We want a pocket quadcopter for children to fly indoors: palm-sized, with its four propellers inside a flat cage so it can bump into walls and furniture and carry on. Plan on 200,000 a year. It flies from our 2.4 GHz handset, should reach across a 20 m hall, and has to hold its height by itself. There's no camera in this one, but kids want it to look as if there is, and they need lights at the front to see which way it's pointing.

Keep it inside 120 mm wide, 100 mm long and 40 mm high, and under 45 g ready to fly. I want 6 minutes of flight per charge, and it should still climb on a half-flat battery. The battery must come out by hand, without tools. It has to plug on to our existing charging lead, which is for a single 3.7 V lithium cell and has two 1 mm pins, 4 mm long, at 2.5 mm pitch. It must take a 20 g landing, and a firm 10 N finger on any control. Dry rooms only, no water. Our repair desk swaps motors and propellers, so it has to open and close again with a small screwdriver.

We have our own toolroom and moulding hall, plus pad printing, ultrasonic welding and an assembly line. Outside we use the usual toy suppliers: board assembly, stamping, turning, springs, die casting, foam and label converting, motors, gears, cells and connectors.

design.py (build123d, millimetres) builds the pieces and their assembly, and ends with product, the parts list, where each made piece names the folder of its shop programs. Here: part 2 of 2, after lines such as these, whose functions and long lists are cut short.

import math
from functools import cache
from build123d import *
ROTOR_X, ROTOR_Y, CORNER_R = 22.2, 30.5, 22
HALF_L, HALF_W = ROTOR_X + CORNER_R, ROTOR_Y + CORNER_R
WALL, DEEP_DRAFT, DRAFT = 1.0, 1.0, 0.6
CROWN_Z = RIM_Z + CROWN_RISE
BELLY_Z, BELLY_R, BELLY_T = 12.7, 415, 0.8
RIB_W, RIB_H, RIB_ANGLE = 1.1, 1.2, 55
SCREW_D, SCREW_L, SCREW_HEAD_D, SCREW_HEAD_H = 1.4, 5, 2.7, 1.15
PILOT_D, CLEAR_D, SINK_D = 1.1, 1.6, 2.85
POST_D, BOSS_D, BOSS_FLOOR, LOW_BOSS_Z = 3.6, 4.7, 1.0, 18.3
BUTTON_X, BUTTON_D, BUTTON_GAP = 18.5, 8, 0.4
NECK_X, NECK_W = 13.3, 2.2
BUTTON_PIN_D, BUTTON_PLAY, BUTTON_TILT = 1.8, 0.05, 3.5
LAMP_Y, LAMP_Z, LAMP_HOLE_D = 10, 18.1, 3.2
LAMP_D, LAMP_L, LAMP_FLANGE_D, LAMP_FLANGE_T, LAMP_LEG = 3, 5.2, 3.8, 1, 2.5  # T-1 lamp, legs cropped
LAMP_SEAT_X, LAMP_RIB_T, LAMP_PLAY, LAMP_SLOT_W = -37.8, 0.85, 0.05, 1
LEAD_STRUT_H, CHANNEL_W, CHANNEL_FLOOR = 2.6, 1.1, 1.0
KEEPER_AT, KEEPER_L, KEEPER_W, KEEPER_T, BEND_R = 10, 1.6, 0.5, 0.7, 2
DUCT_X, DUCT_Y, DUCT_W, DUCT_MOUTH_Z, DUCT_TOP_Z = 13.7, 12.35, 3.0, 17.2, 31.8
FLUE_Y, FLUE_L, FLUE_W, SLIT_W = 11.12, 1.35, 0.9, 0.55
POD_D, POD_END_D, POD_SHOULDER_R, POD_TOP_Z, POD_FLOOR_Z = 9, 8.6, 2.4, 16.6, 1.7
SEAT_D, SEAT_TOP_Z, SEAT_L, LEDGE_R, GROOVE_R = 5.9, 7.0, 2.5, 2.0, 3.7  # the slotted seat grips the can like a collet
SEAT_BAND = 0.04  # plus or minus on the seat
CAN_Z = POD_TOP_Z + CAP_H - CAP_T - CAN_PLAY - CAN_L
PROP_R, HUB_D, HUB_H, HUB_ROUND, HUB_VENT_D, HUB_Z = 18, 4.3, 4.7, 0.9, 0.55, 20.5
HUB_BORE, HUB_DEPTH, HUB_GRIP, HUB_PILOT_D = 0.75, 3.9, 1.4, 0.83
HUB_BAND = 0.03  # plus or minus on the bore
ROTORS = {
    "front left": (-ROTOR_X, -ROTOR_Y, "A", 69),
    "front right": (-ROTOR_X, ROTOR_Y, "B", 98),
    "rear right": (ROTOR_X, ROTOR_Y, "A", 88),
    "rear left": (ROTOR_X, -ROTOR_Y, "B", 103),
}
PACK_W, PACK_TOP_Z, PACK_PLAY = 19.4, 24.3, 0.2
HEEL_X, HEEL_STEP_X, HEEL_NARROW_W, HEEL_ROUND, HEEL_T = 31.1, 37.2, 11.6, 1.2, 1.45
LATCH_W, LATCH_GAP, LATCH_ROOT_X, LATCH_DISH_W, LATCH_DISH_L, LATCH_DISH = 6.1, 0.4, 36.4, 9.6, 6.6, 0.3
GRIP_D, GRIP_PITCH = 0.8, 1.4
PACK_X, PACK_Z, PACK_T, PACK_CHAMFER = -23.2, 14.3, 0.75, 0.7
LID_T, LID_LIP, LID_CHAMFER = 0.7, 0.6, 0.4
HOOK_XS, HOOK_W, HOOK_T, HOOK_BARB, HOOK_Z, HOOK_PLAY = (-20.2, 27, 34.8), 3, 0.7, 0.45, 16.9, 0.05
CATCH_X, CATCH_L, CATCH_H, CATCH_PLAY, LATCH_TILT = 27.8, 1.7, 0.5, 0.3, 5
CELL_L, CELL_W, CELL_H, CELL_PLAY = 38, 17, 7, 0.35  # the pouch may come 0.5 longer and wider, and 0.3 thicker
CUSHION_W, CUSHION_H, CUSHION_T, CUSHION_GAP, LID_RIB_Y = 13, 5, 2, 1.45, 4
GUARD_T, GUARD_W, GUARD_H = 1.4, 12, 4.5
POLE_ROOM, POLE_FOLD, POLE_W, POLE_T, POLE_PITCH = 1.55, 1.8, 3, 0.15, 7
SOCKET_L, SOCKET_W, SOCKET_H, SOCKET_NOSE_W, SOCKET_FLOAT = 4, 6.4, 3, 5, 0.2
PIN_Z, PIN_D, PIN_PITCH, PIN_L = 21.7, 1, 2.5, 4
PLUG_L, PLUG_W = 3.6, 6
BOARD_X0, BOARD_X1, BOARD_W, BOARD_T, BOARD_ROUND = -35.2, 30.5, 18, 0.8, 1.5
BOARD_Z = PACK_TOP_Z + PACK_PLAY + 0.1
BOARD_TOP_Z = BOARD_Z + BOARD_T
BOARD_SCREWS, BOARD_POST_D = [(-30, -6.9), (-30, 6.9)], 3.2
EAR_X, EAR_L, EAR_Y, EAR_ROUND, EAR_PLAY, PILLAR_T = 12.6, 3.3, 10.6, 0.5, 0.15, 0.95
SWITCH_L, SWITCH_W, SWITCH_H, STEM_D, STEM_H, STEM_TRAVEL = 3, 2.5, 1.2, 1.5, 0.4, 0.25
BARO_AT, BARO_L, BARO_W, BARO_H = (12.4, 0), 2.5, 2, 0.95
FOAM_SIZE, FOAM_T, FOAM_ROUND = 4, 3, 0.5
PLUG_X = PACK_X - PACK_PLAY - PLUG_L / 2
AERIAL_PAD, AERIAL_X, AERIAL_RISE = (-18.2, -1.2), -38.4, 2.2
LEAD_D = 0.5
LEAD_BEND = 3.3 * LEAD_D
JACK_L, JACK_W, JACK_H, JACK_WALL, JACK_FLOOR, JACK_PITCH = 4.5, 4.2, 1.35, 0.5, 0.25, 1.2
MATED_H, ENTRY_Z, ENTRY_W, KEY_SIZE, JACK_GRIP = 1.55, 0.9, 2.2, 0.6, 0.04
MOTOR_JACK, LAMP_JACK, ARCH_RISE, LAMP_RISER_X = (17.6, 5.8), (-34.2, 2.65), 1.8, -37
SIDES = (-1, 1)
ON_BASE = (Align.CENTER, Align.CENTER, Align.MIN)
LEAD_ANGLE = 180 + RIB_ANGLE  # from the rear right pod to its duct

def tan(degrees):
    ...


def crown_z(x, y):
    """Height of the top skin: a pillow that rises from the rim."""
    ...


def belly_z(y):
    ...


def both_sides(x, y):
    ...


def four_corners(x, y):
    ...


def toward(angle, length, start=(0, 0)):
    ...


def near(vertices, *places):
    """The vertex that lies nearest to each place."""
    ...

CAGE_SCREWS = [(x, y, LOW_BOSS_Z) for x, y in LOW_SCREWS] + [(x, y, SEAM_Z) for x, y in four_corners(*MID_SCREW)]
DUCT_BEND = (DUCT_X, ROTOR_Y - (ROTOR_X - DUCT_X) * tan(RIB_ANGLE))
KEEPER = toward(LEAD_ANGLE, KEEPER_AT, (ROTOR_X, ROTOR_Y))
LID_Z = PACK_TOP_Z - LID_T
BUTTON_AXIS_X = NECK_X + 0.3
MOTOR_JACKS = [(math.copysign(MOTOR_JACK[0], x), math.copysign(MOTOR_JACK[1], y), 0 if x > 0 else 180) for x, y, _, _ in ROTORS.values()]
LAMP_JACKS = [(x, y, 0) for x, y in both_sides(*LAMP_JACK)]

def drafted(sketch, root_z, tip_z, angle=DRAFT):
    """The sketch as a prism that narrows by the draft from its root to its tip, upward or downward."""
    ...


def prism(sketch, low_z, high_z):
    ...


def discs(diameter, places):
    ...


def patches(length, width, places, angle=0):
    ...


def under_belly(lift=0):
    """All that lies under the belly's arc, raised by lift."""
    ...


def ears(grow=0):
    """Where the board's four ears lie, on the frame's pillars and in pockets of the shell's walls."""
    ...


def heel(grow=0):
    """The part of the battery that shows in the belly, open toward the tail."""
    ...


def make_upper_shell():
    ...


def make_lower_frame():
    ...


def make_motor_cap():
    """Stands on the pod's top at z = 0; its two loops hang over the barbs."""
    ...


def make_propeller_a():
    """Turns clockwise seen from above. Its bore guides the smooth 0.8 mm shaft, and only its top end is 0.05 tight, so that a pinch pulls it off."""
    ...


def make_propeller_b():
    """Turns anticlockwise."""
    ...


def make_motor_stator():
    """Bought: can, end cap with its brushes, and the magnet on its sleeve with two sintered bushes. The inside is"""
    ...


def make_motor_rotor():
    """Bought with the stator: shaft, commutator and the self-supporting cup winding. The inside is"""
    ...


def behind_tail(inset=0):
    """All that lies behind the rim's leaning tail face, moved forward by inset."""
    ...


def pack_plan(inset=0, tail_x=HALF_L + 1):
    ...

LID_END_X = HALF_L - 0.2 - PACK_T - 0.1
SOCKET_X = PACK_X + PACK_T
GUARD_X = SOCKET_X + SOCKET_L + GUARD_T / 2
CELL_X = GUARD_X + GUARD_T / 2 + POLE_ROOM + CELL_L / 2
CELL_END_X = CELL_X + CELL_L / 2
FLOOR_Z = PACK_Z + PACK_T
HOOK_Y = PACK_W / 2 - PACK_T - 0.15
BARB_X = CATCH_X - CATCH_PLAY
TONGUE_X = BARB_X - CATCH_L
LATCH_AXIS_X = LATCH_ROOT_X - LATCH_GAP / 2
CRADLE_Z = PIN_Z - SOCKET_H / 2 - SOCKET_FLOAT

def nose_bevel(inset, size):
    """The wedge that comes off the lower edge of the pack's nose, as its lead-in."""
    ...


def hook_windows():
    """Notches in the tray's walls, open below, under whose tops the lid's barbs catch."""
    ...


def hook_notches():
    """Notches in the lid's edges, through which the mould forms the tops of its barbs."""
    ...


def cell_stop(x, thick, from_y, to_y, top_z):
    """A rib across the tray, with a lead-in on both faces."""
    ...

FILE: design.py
@cache
def make_battery_tray():
    """The pack's lower half, shut under the cell. Its heel lies flush in the belly and carries the latch."""
    with BuildSketch() as slits:
        with Locations((TONGUE_X - 1, 0)):
            Rectangle(HEEL_X - TONGUE_X + 0.9, LATCH_W + 2, align=(Align.MIN, Align.CENTER))
            Rectangle(LATCH_ROOT_X - TONGUE_X + 1, LATCH_W + 2 * LATCH_GAP, align=(Align.MIN, Align.CENTER))
        with Locations((TONGUE_X, 0)):
            Rectangle(HALF_L, LATCH_W, align=(Align.MIN, Align.CENTER), mode=Mode.SUBTRACT)
        fillet(slits.vertices().group_by(Axis.X)[-1], 0.15)
    with BuildPart() as room:
        add(drafted(pack_plan(PACK_T, LID_END_X), LID_Z, FLOOR_Z))
        add(nose_bevel(PACK_T, PACK_CHAMFER * 0.6), mode=Mode.SUBTRACT)
        add(prism(heel(-PACK_T - 0.2) & pack_plan(0, LID_END_X - 0.15), BELLY_Z + HEEL_T, FLOOR_Z))
    with BuildPart() as tray:
        add(drafted(pack_plan(), LID_Z, PACK_Z))
        add(nose_bevel(0, PACK_CHAMFER), mode=Mode.SUBTRACT)
        add(prism(heel(-0.1), BELLY_Z - 1, PACK_Z))
        add(prism(pack_plan() & patches(4, PACK_W, [(LID_END_X + 2, 0)]), LID_Z, PACK_TOP_Z))
        add(under_belly(), mode=Mode.SUBTRACT)
        add(behind_tail(), mode=Mode.SUBTRACT)
        add(room.part, mode=Mode.SUBTRACT)
        # Latch: a dished finger pad with grip studs, and a tongue with a ramped barb
        with BuildSketch(Plane.XY.offset(BELLY_Z + LATCH_DISH)):
            with Locations((HEEL_X + LATCH_DISH_L, 0)):
                RectangleRounded(LATCH_DISH_L + 3, LATCH_DISH_W, 1.5, align=(Align.MAX, Align.CENTER))
        extrude(amount=-1, mode=Mode.SUBTRACT)
        with BuildSketch(Plane.XY.offset(BELLY_Z + LATCH_DISH)):
            with Locations((HEEL_X + 1 + GRIP_PITCH, 0)):
                with GridLocations(GRIP_PITCH, GRIP_PITCH, 3, 3):
                    Circle(GRIP_D / 2)
        extrude(amount=-LATCH_DISH + 0.05)
        with BuildSketch(Plane.XZ):
            barb_z = BELLY_Z + BELLY_T + 0.1
            Polygon((TONGUE_X, PACK_Z), (BARB_X - 0.4, barb_z), (BARB_X, barb_z), (BARB_X, PACK_Z), align=None)
        extrude(amount=LATCH_W / 2, both=True)
        add(prism(slits.sketch, BELLY_Z - 1, FLOOR_Z + 1), mode=Mode.SUBTRACT)
        # A bulkhead walls the cell off from the latch's slits. Two ribs stop the cell in front, back the protection board, and take the push of the plug
        wall_y, rib_y = PACK_W / 2 - PACK_T / 2, GUARD_W / 2 - 0.7
        guard_back, cell_front = GUARD_X + GUARD_T / 2 + 0.05, CELL_X - CELL_L / 2
        add(cell_stop(CELL_END_X + CUSHION_GAP + PACK_T / 2, PACK_T + 0.05, -wall_y, wall_y, FLOOR_Z + CELL_H - 1))
        add([cell_stop((guard_back + cell_front) / 2, cell_front - guard_back, *sorted((side * rib_y, side * wall_y)), PIN_Z + 1) for side in SIDES])
        # The cradle and notch in which the socket floats, and the windows for the lid's hooks
        add(drafted(patches(SOCKET_L, PACK_T + 0.05, both_sides(SOCKET_X + SOCKET_L / 2 - 0.3, SOCKET_W / 2 - 0.3)), FLOOR_Z - 0.1, CRADLE_Z))
        add(prism(patches(3 * PACK_T, SOCKET_NOSE_W + SOCKET_FLOAT, [(PACK_X, 0)]), CRADLE_Z, PACK_TOP_Z), mode=Mode.SUBTRACT)
        add(hook_windows(), mode=Mode.SUBTRACT)
    return tray.part


@cache
def make_battery_lid():
    """Located by its lip; six hooks reach down inside the tray and snap into its walls"""
    floor_z, catch_z, wall_x = FLOOR_Z - LID_Z, HOOK_Z - LID_Z, HEEL_X + 0.6
    with BuildPart() as hooks:
        with BuildSketch(Plane.YZ):
            tip_z, barb_y = floor_z + 0.2, HOOK_Y + HOOK_BARB
            Polygon((HOOK_Y - HOOK_T - 0.12, 0), (HOOK_Y - HOOK_T + 0.05, tip_z), (HOOK_Y - 0.1, tip_z), (barb_y, catch_z - 0.4), (barb_y, catch_z), (HOOK_Y, catch_z), (HOOK_Y, 0), align=None)
            mirror(about=Plane.YZ)
        extrude(amount=HALF_L, both=True)
        add(drafted(patches(HOOK_W, 2 * PACK_W, [(x, 0) for x in HOOK_XS]), 0, floor_z), mode=Mode.INTERSECT)
    with BuildPart() as lid:
        extrude(pack_plan(0, LID_END_X - 0.05), amount=LID_T, dir=(0, 0, 1))
        chamfer(lid.faces().sort_by(Axis.Z)[-1].edges().filter_by(lambda e: e.center().X < LID_END_X - 1), LID_CHAMFER)
        with BuildSketch():
            add(pack_plan(PACK_T + 0.05, LID_END_X - 0.1))
            add(pack_plan(PACK_T + LID_T + 0.05, LID_END_X - 0.1 - LID_T), mode=Mode.SUBTRACT)
            with Locations((SOCKET_X, 0)):
                Rectangle(SOCKET_L, SOCKET_W + 0.4, mode=Mode.SUBTRACT)
        extrude(amount=-LID_LIP)
        add(hooks.part)
        add(hook_notches(), mode=Mode.SUBTRACT)
        # Two ribs stiffen the lid and keep the cell down
        add(drafted(patches(CELL_L - 3, LID_T + 0.05, both_sides(CELL_X, LID_RIB_Y)), 0, floor_z + CELL_H + CELL_PLAY))
        # A cross wall stands on the tray's floor; its notch stops the latch before it is overbent
        add(drafted(patches(PACK_T + 0.15, HEEL_NARROW_W + 0.4, [(wall_x, 0)]), 0, floor_z))
        with Locations((wall_x, 0, floor_z)):
            Box(2 * PACK_T, LATCH_W + 3 * LATCH_GAP, (LATCH_AXIS_X - wall_x + PACK_T / 2) * tan(LATCH_TILT), align=ON_BASE, mode=Mode.SUBTRACT)
    return lid.part


def make_cell_cushion():
    """Firm foam, stuck on the cell's end and squeezed by the bulkhead; it clamps a long or a short cell against the front ribs"""
    with BuildPart() as cushion:
        with BuildSketch():
            RectangleRounded(CUSHION_H, CUSHION_W, FOAM_ROUND)
        extrude(amount=CUSHION_T)
    return cushion.part


def make_cell():
    """Bought: a 701738 lithium polymer pouch. Each tab reaches the protection board through a fold of slack"""
    face_x, root_z = -CELL_L / 2, CELL_H / 2
    fold_x, land_x, fold_z = face_x - POLE_ROOM / 3, face_x - POLE_ROOM + POLE_T / 2, root_z - POLE_FOLD
    with BuildPart() as cell:
        Box(CELL_L, CELL_W, CELL_H, align=ON_BASE)
        fillet(cell.edges().filter_by(Axis.X), 1.5)
        for side in SIDES:
            with BuildSketch(Plane.XZ.offset(side * POLE_PITCH / 2)):
                with BuildLine():
                    FilletPolyline((face_x + 1, root_z), (fold_x, root_z), (fold_x, fold_z), (land_x, fold_z), (land_x, CELL_H - 1), radius=POLE_ROOM / 4)
                trace(line_width=POLE_T)
            extrude(amount=POLE_W / 2, both=True)
    return cell.part


def make_cell_guard():
    """Bought: the protection board. The cell's tabs are soldered to its back and the socket to its front, with no leads"""
    with BuildPart() as guard:
        Box(GUARD_T, GUARD_W, GUARD_H)
    return guard.part


def make_battery_socket():
    """Bought: its shoulder lies at x = 0 and its nose in the tray's notch"""
    with BuildPart() as socket:
        Box(SOCKET_L, SOCKET_W, SOCKET_H, align=(Align.MIN, Align.CENTER, Align.CENTER))
        Box(PACK_T, SOCKET_NOSE_W, SOCKET_H, align=(Align.MAX, Align.CENTER, Align.CENTER))
        with Locations(Plane.YZ.offset(-PACK_T)):
            with GridLocations(PIN_PITCH, 0, 2, 1):
                Cylinder(PIN_D / 2 + 0.01, PIN_L + 0.2, align=ON_BASE, mode=Mode.SUBTRACT)
                Cone(PIN_D / 2 + 0.5, PIN_D / 2, 0.5, align=ON_BASE, mode=Mode.SUBTRACT)
    return socket.part


# ---------------------------------------------------------------- electrics and screws


def make_battery_plug():
    """Bought: a right-angle two-pin header that hangs under the board at z = 0"""
    drop = BOARD_Z - PIN_Z
    with BuildPart() as plug:
        with Locations((0, 0, -drop - SOCKET_H / 2)):
            Box(PLUG_L, PLUG_W, drop + SOCKET_H / 2, align=ON_BASE)
        with GridLocations(0, PIN_PITCH, 1, 2):
            Cylinder(PIN_D / 2, BOARD_T + 0.8, align=ON_BASE)
        with BuildSketch(Plane.YZ.offset(PLUG_L / 2)):
            with Locations(*[(side * PIN_PITCH / 2, -drop) for side in SIDES]):
                Circle(PIN_D / 2)
        extrude(amount=PIN_L)
        chamfer(plug.edges().group_by(Axis.X)[-1], 0.2)
    return plug.part


def make_lead_socket():
    """Bought: a surface-mount header. Its mouth lies at x = 0, and a key stands in one far corner"""
    with BuildPart() as socket:
        Box(JACK_L, JACK_W, JACK_H, align=(Align.MIN, Align.CENTER, Align.MIN))
        add(make_lead_plug(0), mode=Mode.SUBTRACT)
    return socket.part


def make_lead_plug(tight=JACK_GRIP):
    """Bought, crimped on the two leads of a motor or lamp; the socket's walls grip its sides"""
    with BuildPart() as plug:
        with BuildSketch(Plane.XY.offset(JACK_FLOOR)):
            with Locations((JACK_L / 2, 0)):
                Rectangle(JACK_L - 2 * JACK_WALL, JACK_W - 2 * JACK_WALL + tight)
            Rectangle(JACK_WALL, ENTRY_W, align=(Align.MIN, Align.CENTER))
            with Locations((JACK_L - JACK_WALL, JACK_W / 2 - JACK_WALL)):
                Rectangle(2 * KEY_SIZE, 2 * KEY_SIZE, mode=Mode.SUBTRACT)
        extrude(amount=MATED_H - JACK_FLOOR)
    return plug.part


@cache
def board_outline():
    with BuildSketch() as sketch:
        with Locations(((BOARD_X0 + BOARD_X1) / 2, 0)):
            RectangleRounded(BOARD_X1 - BOARD_X0, BOARD_W, BOARD_ROUND)
        add(ears())
        fillet([v for v in sketch.vertices() if abs(abs(v.X) - EAR_X) < EAR_L], EAR_ROUND)
    return sketch.sketch


@cache
def make_flight_board():
    """Two-layer FR-4"""
    with BuildPart() as board:
        with BuildSketch():
            add(board_outline())
            add(discs(CLEAR_D, BOARD_SCREWS), mode=Mode.SUBTRACT)
            add(discs(PIN_D + 0.2, both_sides(PLUG_X, PIN_PITCH / 2)), mode=Mode.SUBTRACT)
        extrude(amount=BOARD_T)
    return board.part


def make_switch():
    """Bought: a surface-mount tactile switch"""
    with BuildPart() as switch:
        Box(SWITCH_L, SWITCH_W, SWITCH_H, align=ON_BASE)
        with Locations((0, 0, SWITCH_H / 2 - STEM_TRAVEL)):
            Cylinder(STEM_D / 2 + 0.03, SWITCH_H, align=ON_BASE, mode=Mode.SUBTRACT)
    return switch.part


def make_switch_stem():
    with BuildPart() as stem:
        Cylinder(STEM_D / 2, SWITCH_H / 2 + STEM_H, align=ON_BASE)
    return stem.part


def make_barometer():
    """Bought: a BMP280 in its metal lid"""
    with BuildPart() as barometer:
        Box(BARO_L, BARO_W, BARO_H, align=ON_BASE)
        fillet(barometer.edges().filter_by(Axis.Z), 0.2)
    return barometer.part


def make_barometer_foam():
    """Open-cell foam that keeps draught and light off the barometer"""
    with BuildPart() as foam:
        with BuildSketch():
            RectangleRounded(FOAM_SIZE, FOAM_SIZE, FOAM_ROUND)
        extrude(amount=FOAM_T)
    return foam.part


def make_lamp():
    """Bought with its two leads and their plug."""
    with BuildPart() as lamp:
        Cylinder(LAMP_FLANGE_D / 2, LAMP_FLANGE_T, align=ON_BASE)
        Cylinder(LAMP_D / 2, LAMP_L, align=ON_BASE)
        fillet(lamp.edges().sort_by(Axis.Z)[-1], LAMP_D / 2 - 0.05)
        with BuildSketch():
            with GridLocations(LAMP_D - 0.5, 0, 2, 1):
                Rectangle(0.5, 0.5)
        extrude(amount=-LAMP_LEG)
    return lamp.part


def make_screw():
    with BuildPart() as screw:
        with BuildSketch(Plane.XZ) as half:
            Polygon((0, -SCREW_L), (0.15, -SCREW_L), (SCREW_D / 2, 1.1 - SCREW_L), (SCREW_D / 2, 0), (SCREW_HEAD_D / 2, 0), (SCREW_HEAD_D / 2, SCREW_HEAD_H), (0, SCREW_HEAD_H), align=None)
            fillet(near(half.vertices(), (SCREW_HEAD_D / 2, SCREW_HEAD_H)), 0.55)
        revolve(axis=Axis.Z)
        with BuildSketch(Plane.XY.offset(SCREW_HEAD_H)):
            Rectangle(1.6, 0.4)
            Rectangle(0.4, 1.6)
        extrude(amount=-0.7, mode=Mode.SUBTRACT)
    return screw.part


# ---------------------------------------------------------------- wiring


def route(body, corners, radius):
    """Points and directions along straight runs that are joined by bends of that radius."""
    points = [Vector(*corner) for corner in corners]
    ways = [(b - a).normalized() for a, b in zip(points, points[1:])]
    stations = [(points[0], ways[0])]
    for corner, before, after in zip(points[1:], ways, ways[1:]):
        angle = before.get_angle(after)
        reach = radius * tan(angle / 2)
        middle = corner + (after - before).normalized() * (radius / math.cos(math.radians(angle / 2)) - radius)
        stations += [(corner - before * reach, before), *[(middle, (before + after).normalized())] * (angle > 45), (corner + after * reach, after)]
    stations.append((points[-1], ways[-1]))
    kept = [station for k, station in enumerate(stations) if k == 0 or (station[0] - stations[k - 1][0]).length > 0.15]
    return [[body, [round(v, 3) for v in point], [round(v, 3) for v in way]] for point, way in kept]


def motor_lead(x, y, lane):
    """From under the can up the pod's groove, down the strut, up the flue and over the board to its plug; lane 1 takes the plug's outer pole."""
    across = lane * (LEAD_D + 0.02) / 2
    start = toward(LEAD_ANGLE + 90, across, (ROTOR_X, ROTOR_Y))
    groove_r, turn_z, exit_z = GROOVE_R - 0.35, CAN_Z - LEAD_BEND - 0.3, POD_TOP_Z - 0.6
    floor = CHANNEL_FLOOR + LEAD_D / 2 + 0.15
    bend_y = DUCT_BEND[1] - across * tan((90 - RIB_ANGLE) / 2)
    pole_y, arch_z = MOTOR_JACK[1] + lane * JACK_PITCH / 2, BOARD_TOP_Z + ARCH_RISE
    corners = [
        (*toward(LEAD_ANGLE, groove_r - 2 * LEAD_BEND, start), CAN_Z),
        (*toward(LEAD_ANGLE, groove_r - 2 * LEAD_BEND, start), turn_z),
        (*toward(LEAD_ANGLE, groove_r, start), turn_z),
        (*toward(LEAD_ANGLE, groove_r, start), exit_z),
        (*toward(LEAD_ANGLE, KEEPER_AT - 1.2, start), belly_z(KEEPER[1]) + floor),
        (DUCT_X + across, bend_y, belly_z(bend_y) + floor + 0.3),
        (DUCT_X + across, FLUE_Y, belly_z(bend_y) + floor + 0.5),
        (DUCT_X + across, FLUE_Y, arch_z),
        (DUCT_X + across, pole_y, arch_z),
        (MOTOR_JACK[0] - 0.7, pole_y, BOARD_TOP_Z + ENTRY_Z),
        (MOTOR_JACK[0], pole_y, BOARD_TOP_Z + ENTRY_Z),
    ]
    return route("frame", [(cx * math.copysign(1, x), cy * math.copysign(1, y), cz) for cx, cy, cz in corners], LEAD_BEND)


def lamp_lead(side, leg):
    """From the lamp's leg inward, up past the board's nose and back into its plug; leg 1 is the upper one, and plus."""
    leg_x, leg_z = LAMP_SEAT_X + LAMP_LEG, LAMP_Z + leg * (LAMP_D - 0.5) / 2
    turn_x, pole_y, entry_z = leg_x + LEAD_BEND + 0.2, side * LAMP_JACK[1] - leg * JACK_PITCH / 2, BOARD_TOP_Z + ENTRY_Z
    corners = [(leg_x, side * LAMP_Y, leg_z), (turn_x, side * LAMP_Y, leg_z), (turn_x, pole_y, leg_z), (LAMP_RISER_X, pole_y, leg_z), (LAMP_RISER_X, pole_y, entry_z), (LAMP_JACK[0], pole_y, entry_z)]
    return route("frame", corners, LEAD_BEND)


def aerial():
    """A quarter wave of wire, led forward over the board and down into the nose."""
    top_z = BOARD_TOP_Z + AERIAL_RISE
    return route("frame", [(*AERIAL_PAD, BOARD_TOP_Z), (*AERIAL_PAD, top_z), (AERIAL_X, 0, top_z), (AERIAL_X, 0, LAMP_Z)], 4 * LEAD_D)


if __name__ == "__main__":
    stator, rotor, cap, screw, lamp = make_motor_stator(), make_motor_rotor(), make_motor_cap(), make_screw(), make_lamp()
    hand_a, hand_b = [[(x, y, angle) for x, y, hand, angle in ROTORS.values() if hand == wanted] for wanted in "AB"]
    socket, plug = make_lead_socket(), make_lead_plug()
    jacks = [Pos(x, y, BOARD_TOP_Z) * Rot(0, 0, angle) for x, y, angle in MOTOR_JACKS + LAMP_JACKS]
    from_below = Rot(180, 0, 0)
    assembly = Compound(children=[
        Location() * make_lower_frame(),  # Lower frame-1
        Location() * make_upper_shell(),  # Upper shell-1
        *[Pos(x, y, CAN_Z) * stator for x, y, _ in hand_a],  # Motor A stator
        *[Pos(x, y, CAN_Z) * rotor for x, y, _ in hand_a],  # Motor A rotor
        *[Pos(x, y, CAN_Z) * stator for x, y, _ in hand_b],  # Motor B stator
        *[Pos(x, y, CAN_Z) * rotor for x, y, _ in hand_b],  # Motor B rotor
        *[Pos(x, y, POD_TOP_Z) * cap for x, y, _ in hand_a + hand_b],  # Motor cap
        *[Pos(x, y, HUB_Z) * Rot(0, 0, angle) * make_propeller_a() for x, y, angle in hand_a],  # Propeller A
        *[Pos(x, y, HUB_Z) * Rot(0, 0, angle) * make_propeller_b() for x, y, angle in hand_b],  # Propeller B
        Pos(0, 0, BOARD_Z) * make_flight_board(),  # Flight board-1
        Pos(PLUG_X, 0, BOARD_Z) * make_battery_plug(),  # Battery plug-1
        Pos(BUTTON_X, 0, BOARD_TOP_Z) * make_switch(),  # Switch-1
        Pos(BUTTON_X, 0, BOARD_TOP_Z + SWITCH_H / 2) * make_switch_stem(),  # Switch stem-1
        Pos(*BARO_AT, BOARD_TOP_Z) * make_barometer(),  # Barometer-1
        Pos(*BARO_AT, BOARD_TOP_Z + BARO_H) * make_barometer_foam(),  # Barometer foam-1
        *[place * socket for place in jacks],  # Lead socket
        *[place * plug for place in jacks],  # Lead plug
        *[Pos(LAMP_SEAT_X, side * LAMP_Y, LAMP_Z) * Rot(0, -90, 0) * lamp for side in SIDES],  # Lamp
        *[Pos(x, y, z - BOSS_FLOOR) * from_below * screw for x, y, z in CAGE_SCREWS],  # Screw
        *[Pos(x, y, BOARD_TOP_Z) * screw for x, y in BOARD_SCREWS],  # Screw
        Location() * make_battery_tray(),  # Battery tray-1
        Pos(0, 0, LID_Z) * make_battery_lid(),  # Battery lid-1
        Pos(CELL_X, 0, FLOOR_Z) * make_cell(),  # Cell-1
        Pos(CELL_END_X, 0, FLOOR_Z + CELL_H / 2 - 0.5) * Rot(0, 90, 0) * make_cell_cushion(),  # Cell cushion-1
        Pos(GUARD_X, 0, PIN_Z + (SOCKET_H - GUARD_H) / 2) * make_cell_guard(),  # Cell guard-1
        Pos(SOCKET_X, 0, PIN_Z) * make_battery_socket(),  # Battery socket-1
    ])

    WHITE, BLACK = "#f2f2f0 plastic", "#232323 plastic"
    MOTOR = "coreless brushed motor 615, 3.7 V 1.7 A, 22000 rpm/V, 0.6 ohm, 0.8 mm shaft, "
    MOTOR_A, MOTOR_B = MOTOR + "clockwise", MOTOR + "anticlockwise"
    SWITCH = "tactile switch 3 x 2.5 x 1.6, 2.6 N, 50 mA"
    # Which copies make each rotor: hand and number
    drives = {name: (hand, 1 + (x > 0)) for name, (x, y, hand, _) in ROTORS.items()}
    motors = [[f"Motor {hand} stator-{n}", f"Motor {hand} rotor-{n}"] for hand, n in drives.values()]
    propellers = [f"Propeller {hand}-{n}" for hand, n in drives.values()]
    caps = [f"Motor cap-{n}" for n in range(1, 5)]
    screws = [f"Screw-{n + 1}" for n in range(len(CAGE_SCREWS))]
    board_screws = [f"Screw-{len(screws) + n + 1}" for n in range(len(BOARD_SCREWS))]
    sockets, plugs = [[f"Lead {half}-{n + 1}" for n in range(len(jacks))] for half in ("socket", "plug")]
    lead_colours = {"A": ("#c8281e", "#2848b0"), "B": ("black", "white")}  # inner pole, outer pole; red and white are plus
    UP, DOWN, AFT = [0, 0, 1], [0, 0, -1], [1, 0, 0]

    def fly(turns, seconds):
        """Each rotor's angle, in turns of its own sense."""
        return {"move": {f"{name} rotor": 360 * t for name, t in zip(ROTORS, turns)}, "seconds": seconds, "steady": True}

    product = {
        "name": "Caged pocket quadcopter",
        "yearly": 200000,
        "pieces": {
            "Upper shell": {"folder": "upper_shell", "material": "PP", "finish": WHITE},
            "Lower frame": {"folder": "lower_frame", "material": "PP", "finish": WHITE},
            "Motor cap": {"folder": "motor_cap", "material": "PP", "finish": WHITE},
            "Propeller A": {"folder": "propeller_a", "material": "PA6", "finish": BLACK},
            "Propeller B": {"folder": "propeller_b", "material": "PA6", "finish": BLACK},
            "Battery tray": {"folder": "battery_tray", "material": "PP", "finish": WHITE},
            "Battery lid": {"folder": "battery_lid", "material": "PP", "finish": WHITE},
            "Flight board": {"folder": "flight_board", "material": "FR4", "finish": "green plastic"},
            "Barometer foam": {"folder": "barometer_foam", "material": "foam", "finish": "black foam"},
            "Cell cushion": {"folder": "cell_cushion", "material": "foam", "finish": "black foam"},
            "Motor A stator": {"bought": MOTOR_A, "material": "steel", "finish": "nickel", "grams": 1.45},
            "Motor A rotor": {"bought": MOTOR_A, "material": "steel", "finish": "copper", "grams": 0.35},
            "Motor B stator": {"bought": MOTOR_B, "material": "steel", "finish": "nickel", "grams": 1.45},
            "Motor B rotor": {"bought": MOTOR_B, "material": "steel", "finish": "copper", "grams": 0.35},
            "Cell": {"bought": "lithium polymer pouch cell 701738, 3.7 V 300 mAh 25C", "finish": "aluminium", "grams": 7.6},
            "Cell guard": {"bought": "1S protection circuit 7.5 A with thermistor", "finish": "#c89628 plastic", "grams": 0.2},
            "Battery socket": {"bought": "2-pin battery socket, 2.5 mm pitch, 9 A", "material": "PA6", "finish": "black plastic", "grams": 0.15},
            "Battery plug": {"bought": "2-pin right-angle battery header, 2.5 mm pitch, 9 A", "material": "PA6", "finish": "black plastic", "grams": 0.2},
            "Lead socket": {"bought": "2-pin keyed connector socket, surface mount, 1.2 mm pitch, 2.5 A", "material": "PA6", "finish": "black plastic", "grams": 0.03},
            "Lead plug": {"bought": "2-pin keyed connector plug, crimped, 1.2 mm pitch, 2.5 A", "material": "PA6", "finish": "white plastic", "grams": 0.02},
            "Barometer": {"bought": "barometric pressure sensor BMP280, 2.8 V", "finish": "stainless steel", "grams": 0.01},
            "Switch": {"bought": SWITCH, "finish": "stainless steel", "grams": 0.02},
            "Switch stem": {"bought": SWITCH, "finish": "black plastic", "grams": 0.01},
            "Lamp": {"bought": "LED 3 mm white 3 V 20 mA, legs cropped", "material": "acrylic", "finish": "clear", "grams": 0.08},
            "Screw": {"bought": "TAPPING 1.4x5", "finish": "nickel"},
        },
        "bodies": {
            "frame": ["Lower frame-1", "Upper shell-1"],
            **{f"{name} propeller": [motor[1], propeller] for name, motor, propeller in zip(ROTORS, motors, propellers)},
            "battery": ["Battery tray-1", "Battery lid-1", "Cell-1", "Cell cushion-1", "Cell guard-1", "Battery socket-1"],
            "stem": ["Switch stem-1"],
        },
        "joins": [
            *[[motor[0], "Lower frame-1", "press"] for motor in motors],
            *[[propeller, motor[1], "press"] for motor, propeller in zip(motors, propellers)],
            *[[name, "Lower frame-1", "snap"] for name in caps],
            ["Battery plug-1", "Flight board-1", "solder"],
            ["Switch-1", "Flight board-1", "solder"],
            ["Barometer-1", "Flight board-1", "solder"],
            ["Barometer foam-1", "Barometer-1", "glue"],
            *[[name, "Flight board-1", "solder"] for name in sockets],
            *[[*pair, "press"] for pair in zip(plugs, sockets)],
            ["Cell guard-1", "Cell-1", "solder"],
            ["Battery socket-1", "Cell guard-1", "solder"],
            ["Cell cushion-1", "Cell-1", "glue"],
            ["Battery lid-1", "Battery tray-1", "snap"],
        ],
        # The moulded press fits carry the rotors' torque: their core pins are sized at the mould's trial, and the bores are gauged
        "tolerances": {
            "Lower frame": {"features": [{"at": [x, y, SEAT_TOP_Z - SEAT_L / 2], "d": SEAT_D, "size": [-SEAT_BAND, SEAT_BAND]} for x, y in four_corners(ROTOR_X, ROTOR_Y)]},
            **{f"Propeller {hand}": {"features": [{"at": [0, 0, HUB_DEPTH - HUB_GRIP / 2], "d": HUB_BORE, "size": [-HUB_BAND, HUB_BAND]}]} for hand in "AB"},
        },
        "joints": [
            *[{"name": f"{name} rotor", "type": "hinge", "on": "frame", "moves": f"{name} propeller", "at": [x, y, HUB_Z], "axis": DOWN if hand == "A" else UP} for name, (x, y, hand, _) in ROTORS.items()],
            {"name": "battery", "type": "slide", "on": "frame", "moves": "battery", "at": [HALF_L, 0, PIN_Z], "axis": AFT, "range": [0, HALF_L - PACK_X + 2],
             "comes_out": True, "after": {"latch": LATCH_TILT}, "holds_by": ["Battery tray-1", "Lower frame-1"]},
            {"name": "switch", "type": "slide", "on": "frame", "moves": "stem", "at": [BUTTON_X, 0, BOARD_TOP_Z + SWITCH_H], "axis": DOWN, "range": [0, STEM_TRAVEL], "holds_by": ["Switch stem-1", "Switch-1"]},
        ],

        "limbs": [
            {"name": "button", "of": "Upper shell-1", "at": [BUTTON_AXIS_X, 0, crown_z(NECK_X, 0) - WALL / 2], "axis": [0, 1, 0], "range": [0, BUTTON_TILT],
             "box": [[BUTTON_AXIS_X, -BUTTON_D / 2 - 0.1, BOARD_TOP_Z], [BUTTON_X + BUTTON_D / 2 + 0.1, BUTTON_D / 2 + 0.1, CROWN_Z + 1]]},
            {"name": "latch", "of": "Battery tray-1", "at": [LATCH_AXIS_X, 0, BELLY_Z + (HEEL_T + LATCH_DISH) / 2], "axis": [0, 1, 0], "range": [0, LATCH_TILT],
             "box": [[TONGUE_X - 0.2, -(LATCH_W + LATCH_GAP) / 2, BELLY_Z - 0.5], [LATCH_AXIS_X, (LATCH_W + LATCH_GAP) / 2, FLOOR_Z + 0.2]]},
        ],
        "followers": [{"joint": "switch", "between": ["Switch stem-1", "button"], "toward": -1}],
        "stops": [{"joint": "battery", "at": 0, "between": ["Battery tray-1", "Lower frame-1"]},
                  {"joint": "latch", "at": LATCH_TILT, "between": ["latch", "Battery lid-1"]}],
        # Direct drive. A rotor gives 17 gf for 0.7 mN m and 1.7 A at 45,000 rpm; thrust and torque go with the speed squared, and the cage takes 8% of the thrust.
        # Hover at 40.5 g with chips and leads: 11.0 gf, 36,000 rpm, 0.45 mN m, 1.1 A at 74% duty.
        # Full throttle on a half-charged cell (3.7 V, 0.12 ohm in the pack, 0.13 in leads and switch): 42,000 rpm, 54 gf in all.
        # That is 1.33 times the weight; a fresh cell gives 1.6, and one at 3.5 V 1.25.
        "drives": [{"joint": f"{name} rotor", "by": motor, "rated": 0.0005, "peak": 0.0007, "speed": 45000 * 6} for name, motor in zip(ROTORS, motors)],
        "balances": True,
        # VBAT, 3.7 V, 3.3 A in hover and 6.8 A at the peak: cell (7.5 A), protection board (trips at 7.5 A), socket and plug J1 (9 A).
        # +2V8, 40 mA: regulator U5 from VBAT, which holds down to 2.9 V, for controller U1, gyro U2, barometer U3 and radio U4.
        # Motors, 1.7 A each: plus on VBAT, minus switched by Q1 to Q4, two leads each to a plug in the sockets J3 to J6.
        # Their current returns through the shunt R19. U1 reads it, ramps the starts, holds the sum to 7 A, and stops all motors within 0.2 s
        # if it lies 1 A over what the duties ask: a blocked rotor draws 3 A at the hover's duty, and 4.3 A at full.
        # Lamps, 7 mA each: plus on VBAT, minus through a resistor to the switch Q5, two leads each to a plug in the sockets J7 and J8.
        # Aerial: soldered to the pad J2, and free at its end.
        # The button works SW1, which carries only the 0.2 mA that wakes U5; U1 then holds it on. A second press drops +2V8, and the gate pull-downs stop all motors.
        # The sensors sit on the board. There are no brakes or encoders.
        "cables": [
            *[{"d": LEAD_D, "finish": f"{colour} plastic", "through": motor_lead(x, y, lane)} for x, y, hand, _ in ROTORS.values() for lane, colour in zip(SIDES, lead_colours[hand])],
            *[{"d": LEAD_D, "finish": f"{colour} plastic", "through": lamp_lead(side, leg)} for side in SIDES for leg, colour in ((1, "red"), (-1, "black"))],
            {"d": LEAD_D, "finish": "grey plastic", "through": aerial()},
        ],
        # All that is wired goes into the open frame from above, and is plugged and tried there; no lead runs to the shell
        "order": [
            {"put": ["Lower frame-1"]},
            *[{"put": motor, "from": UP, "travel": 25} for motor in motors],
            {"put": caps, "from": UP, "travel": 15},
            {"put": propellers, "from": UP, "travel": 10},
            {"put": ["Lamp-1", "Lamp-2"], "from": UP, "travel": 12},
            {"group": "board", "steps": [
                {"put": ["Flight board-1"]},
                {"put": ["Switch-1", "Switch stem-1"], "from": UP, "travel": 5},
                {"put": ["Barometer-1", *sockets], "from": UP, "travel": 5},
                {"put": ["Battery plug-1"], "from": DOWN, "travel": 8},
                {"put": ["Barometer foam-1"], "from": UP, "travel": 5},
            ]},
            {"put": ["@board"], "from": UP, "travel": 15},
            {"put": board_screws, "from": UP, "travel": 10},
            {"put": plugs, "from": UP, "travel": 3},
            {"put": ["Upper shell-1"], "from": UP, "travel": 25},
            {"put": screws, "from": DOWN, "travel": 25},
            {"group": "cell", "steps": [
                {"put": ["Cell guard-1"]},
                {"put": ["Battery socket-1"], "from": [-1, 0, 0], "travel": 5},
                {"put": ["Cell-1"], "from": AFT, "travel": 5},
                {"put": ["Cell cushion-1"], "from": AFT, "travel": 5},
            ]},
            {"group": "pack", "steps": [
                {"put": ["Battery tray-1"]},
                {"put": ["@cell"], "from": UP, "travel": 12},
                {"put": ["Battery lid-1"], "from": UP, "travel": 12},
            ]},
            {"put": ["@pack"], "from": AFT, "travel": 70},
        ],
        "show": [
            {"move": {"button": BUTTON_TILT}, "seconds": 0.4},
            {"move": {"button": 0}, "light": True, "seconds": 0.4},
            fly((1, 1, 1, 1), 1),
            fly((5, 5, 5, 5), 1.6),
            fly((7, 7, 9, 9), 1.3),
            fly((11, 9, 13, 11), 1.3),
        ],
        "spec": {"size": [90, 105, 36], "grams": 41, "volts": 3.7, "watts": 11, "run_hours": 0.1,
                 # A firm finger on the button, and a landing at 20 g
                 "loads": [{"joint": "button", "newtons": 10}, {"on": "Upper shell-1", "newtons": 8, "way": DOWN, "at": [0, 0, CROWN_Z]}]},
    }
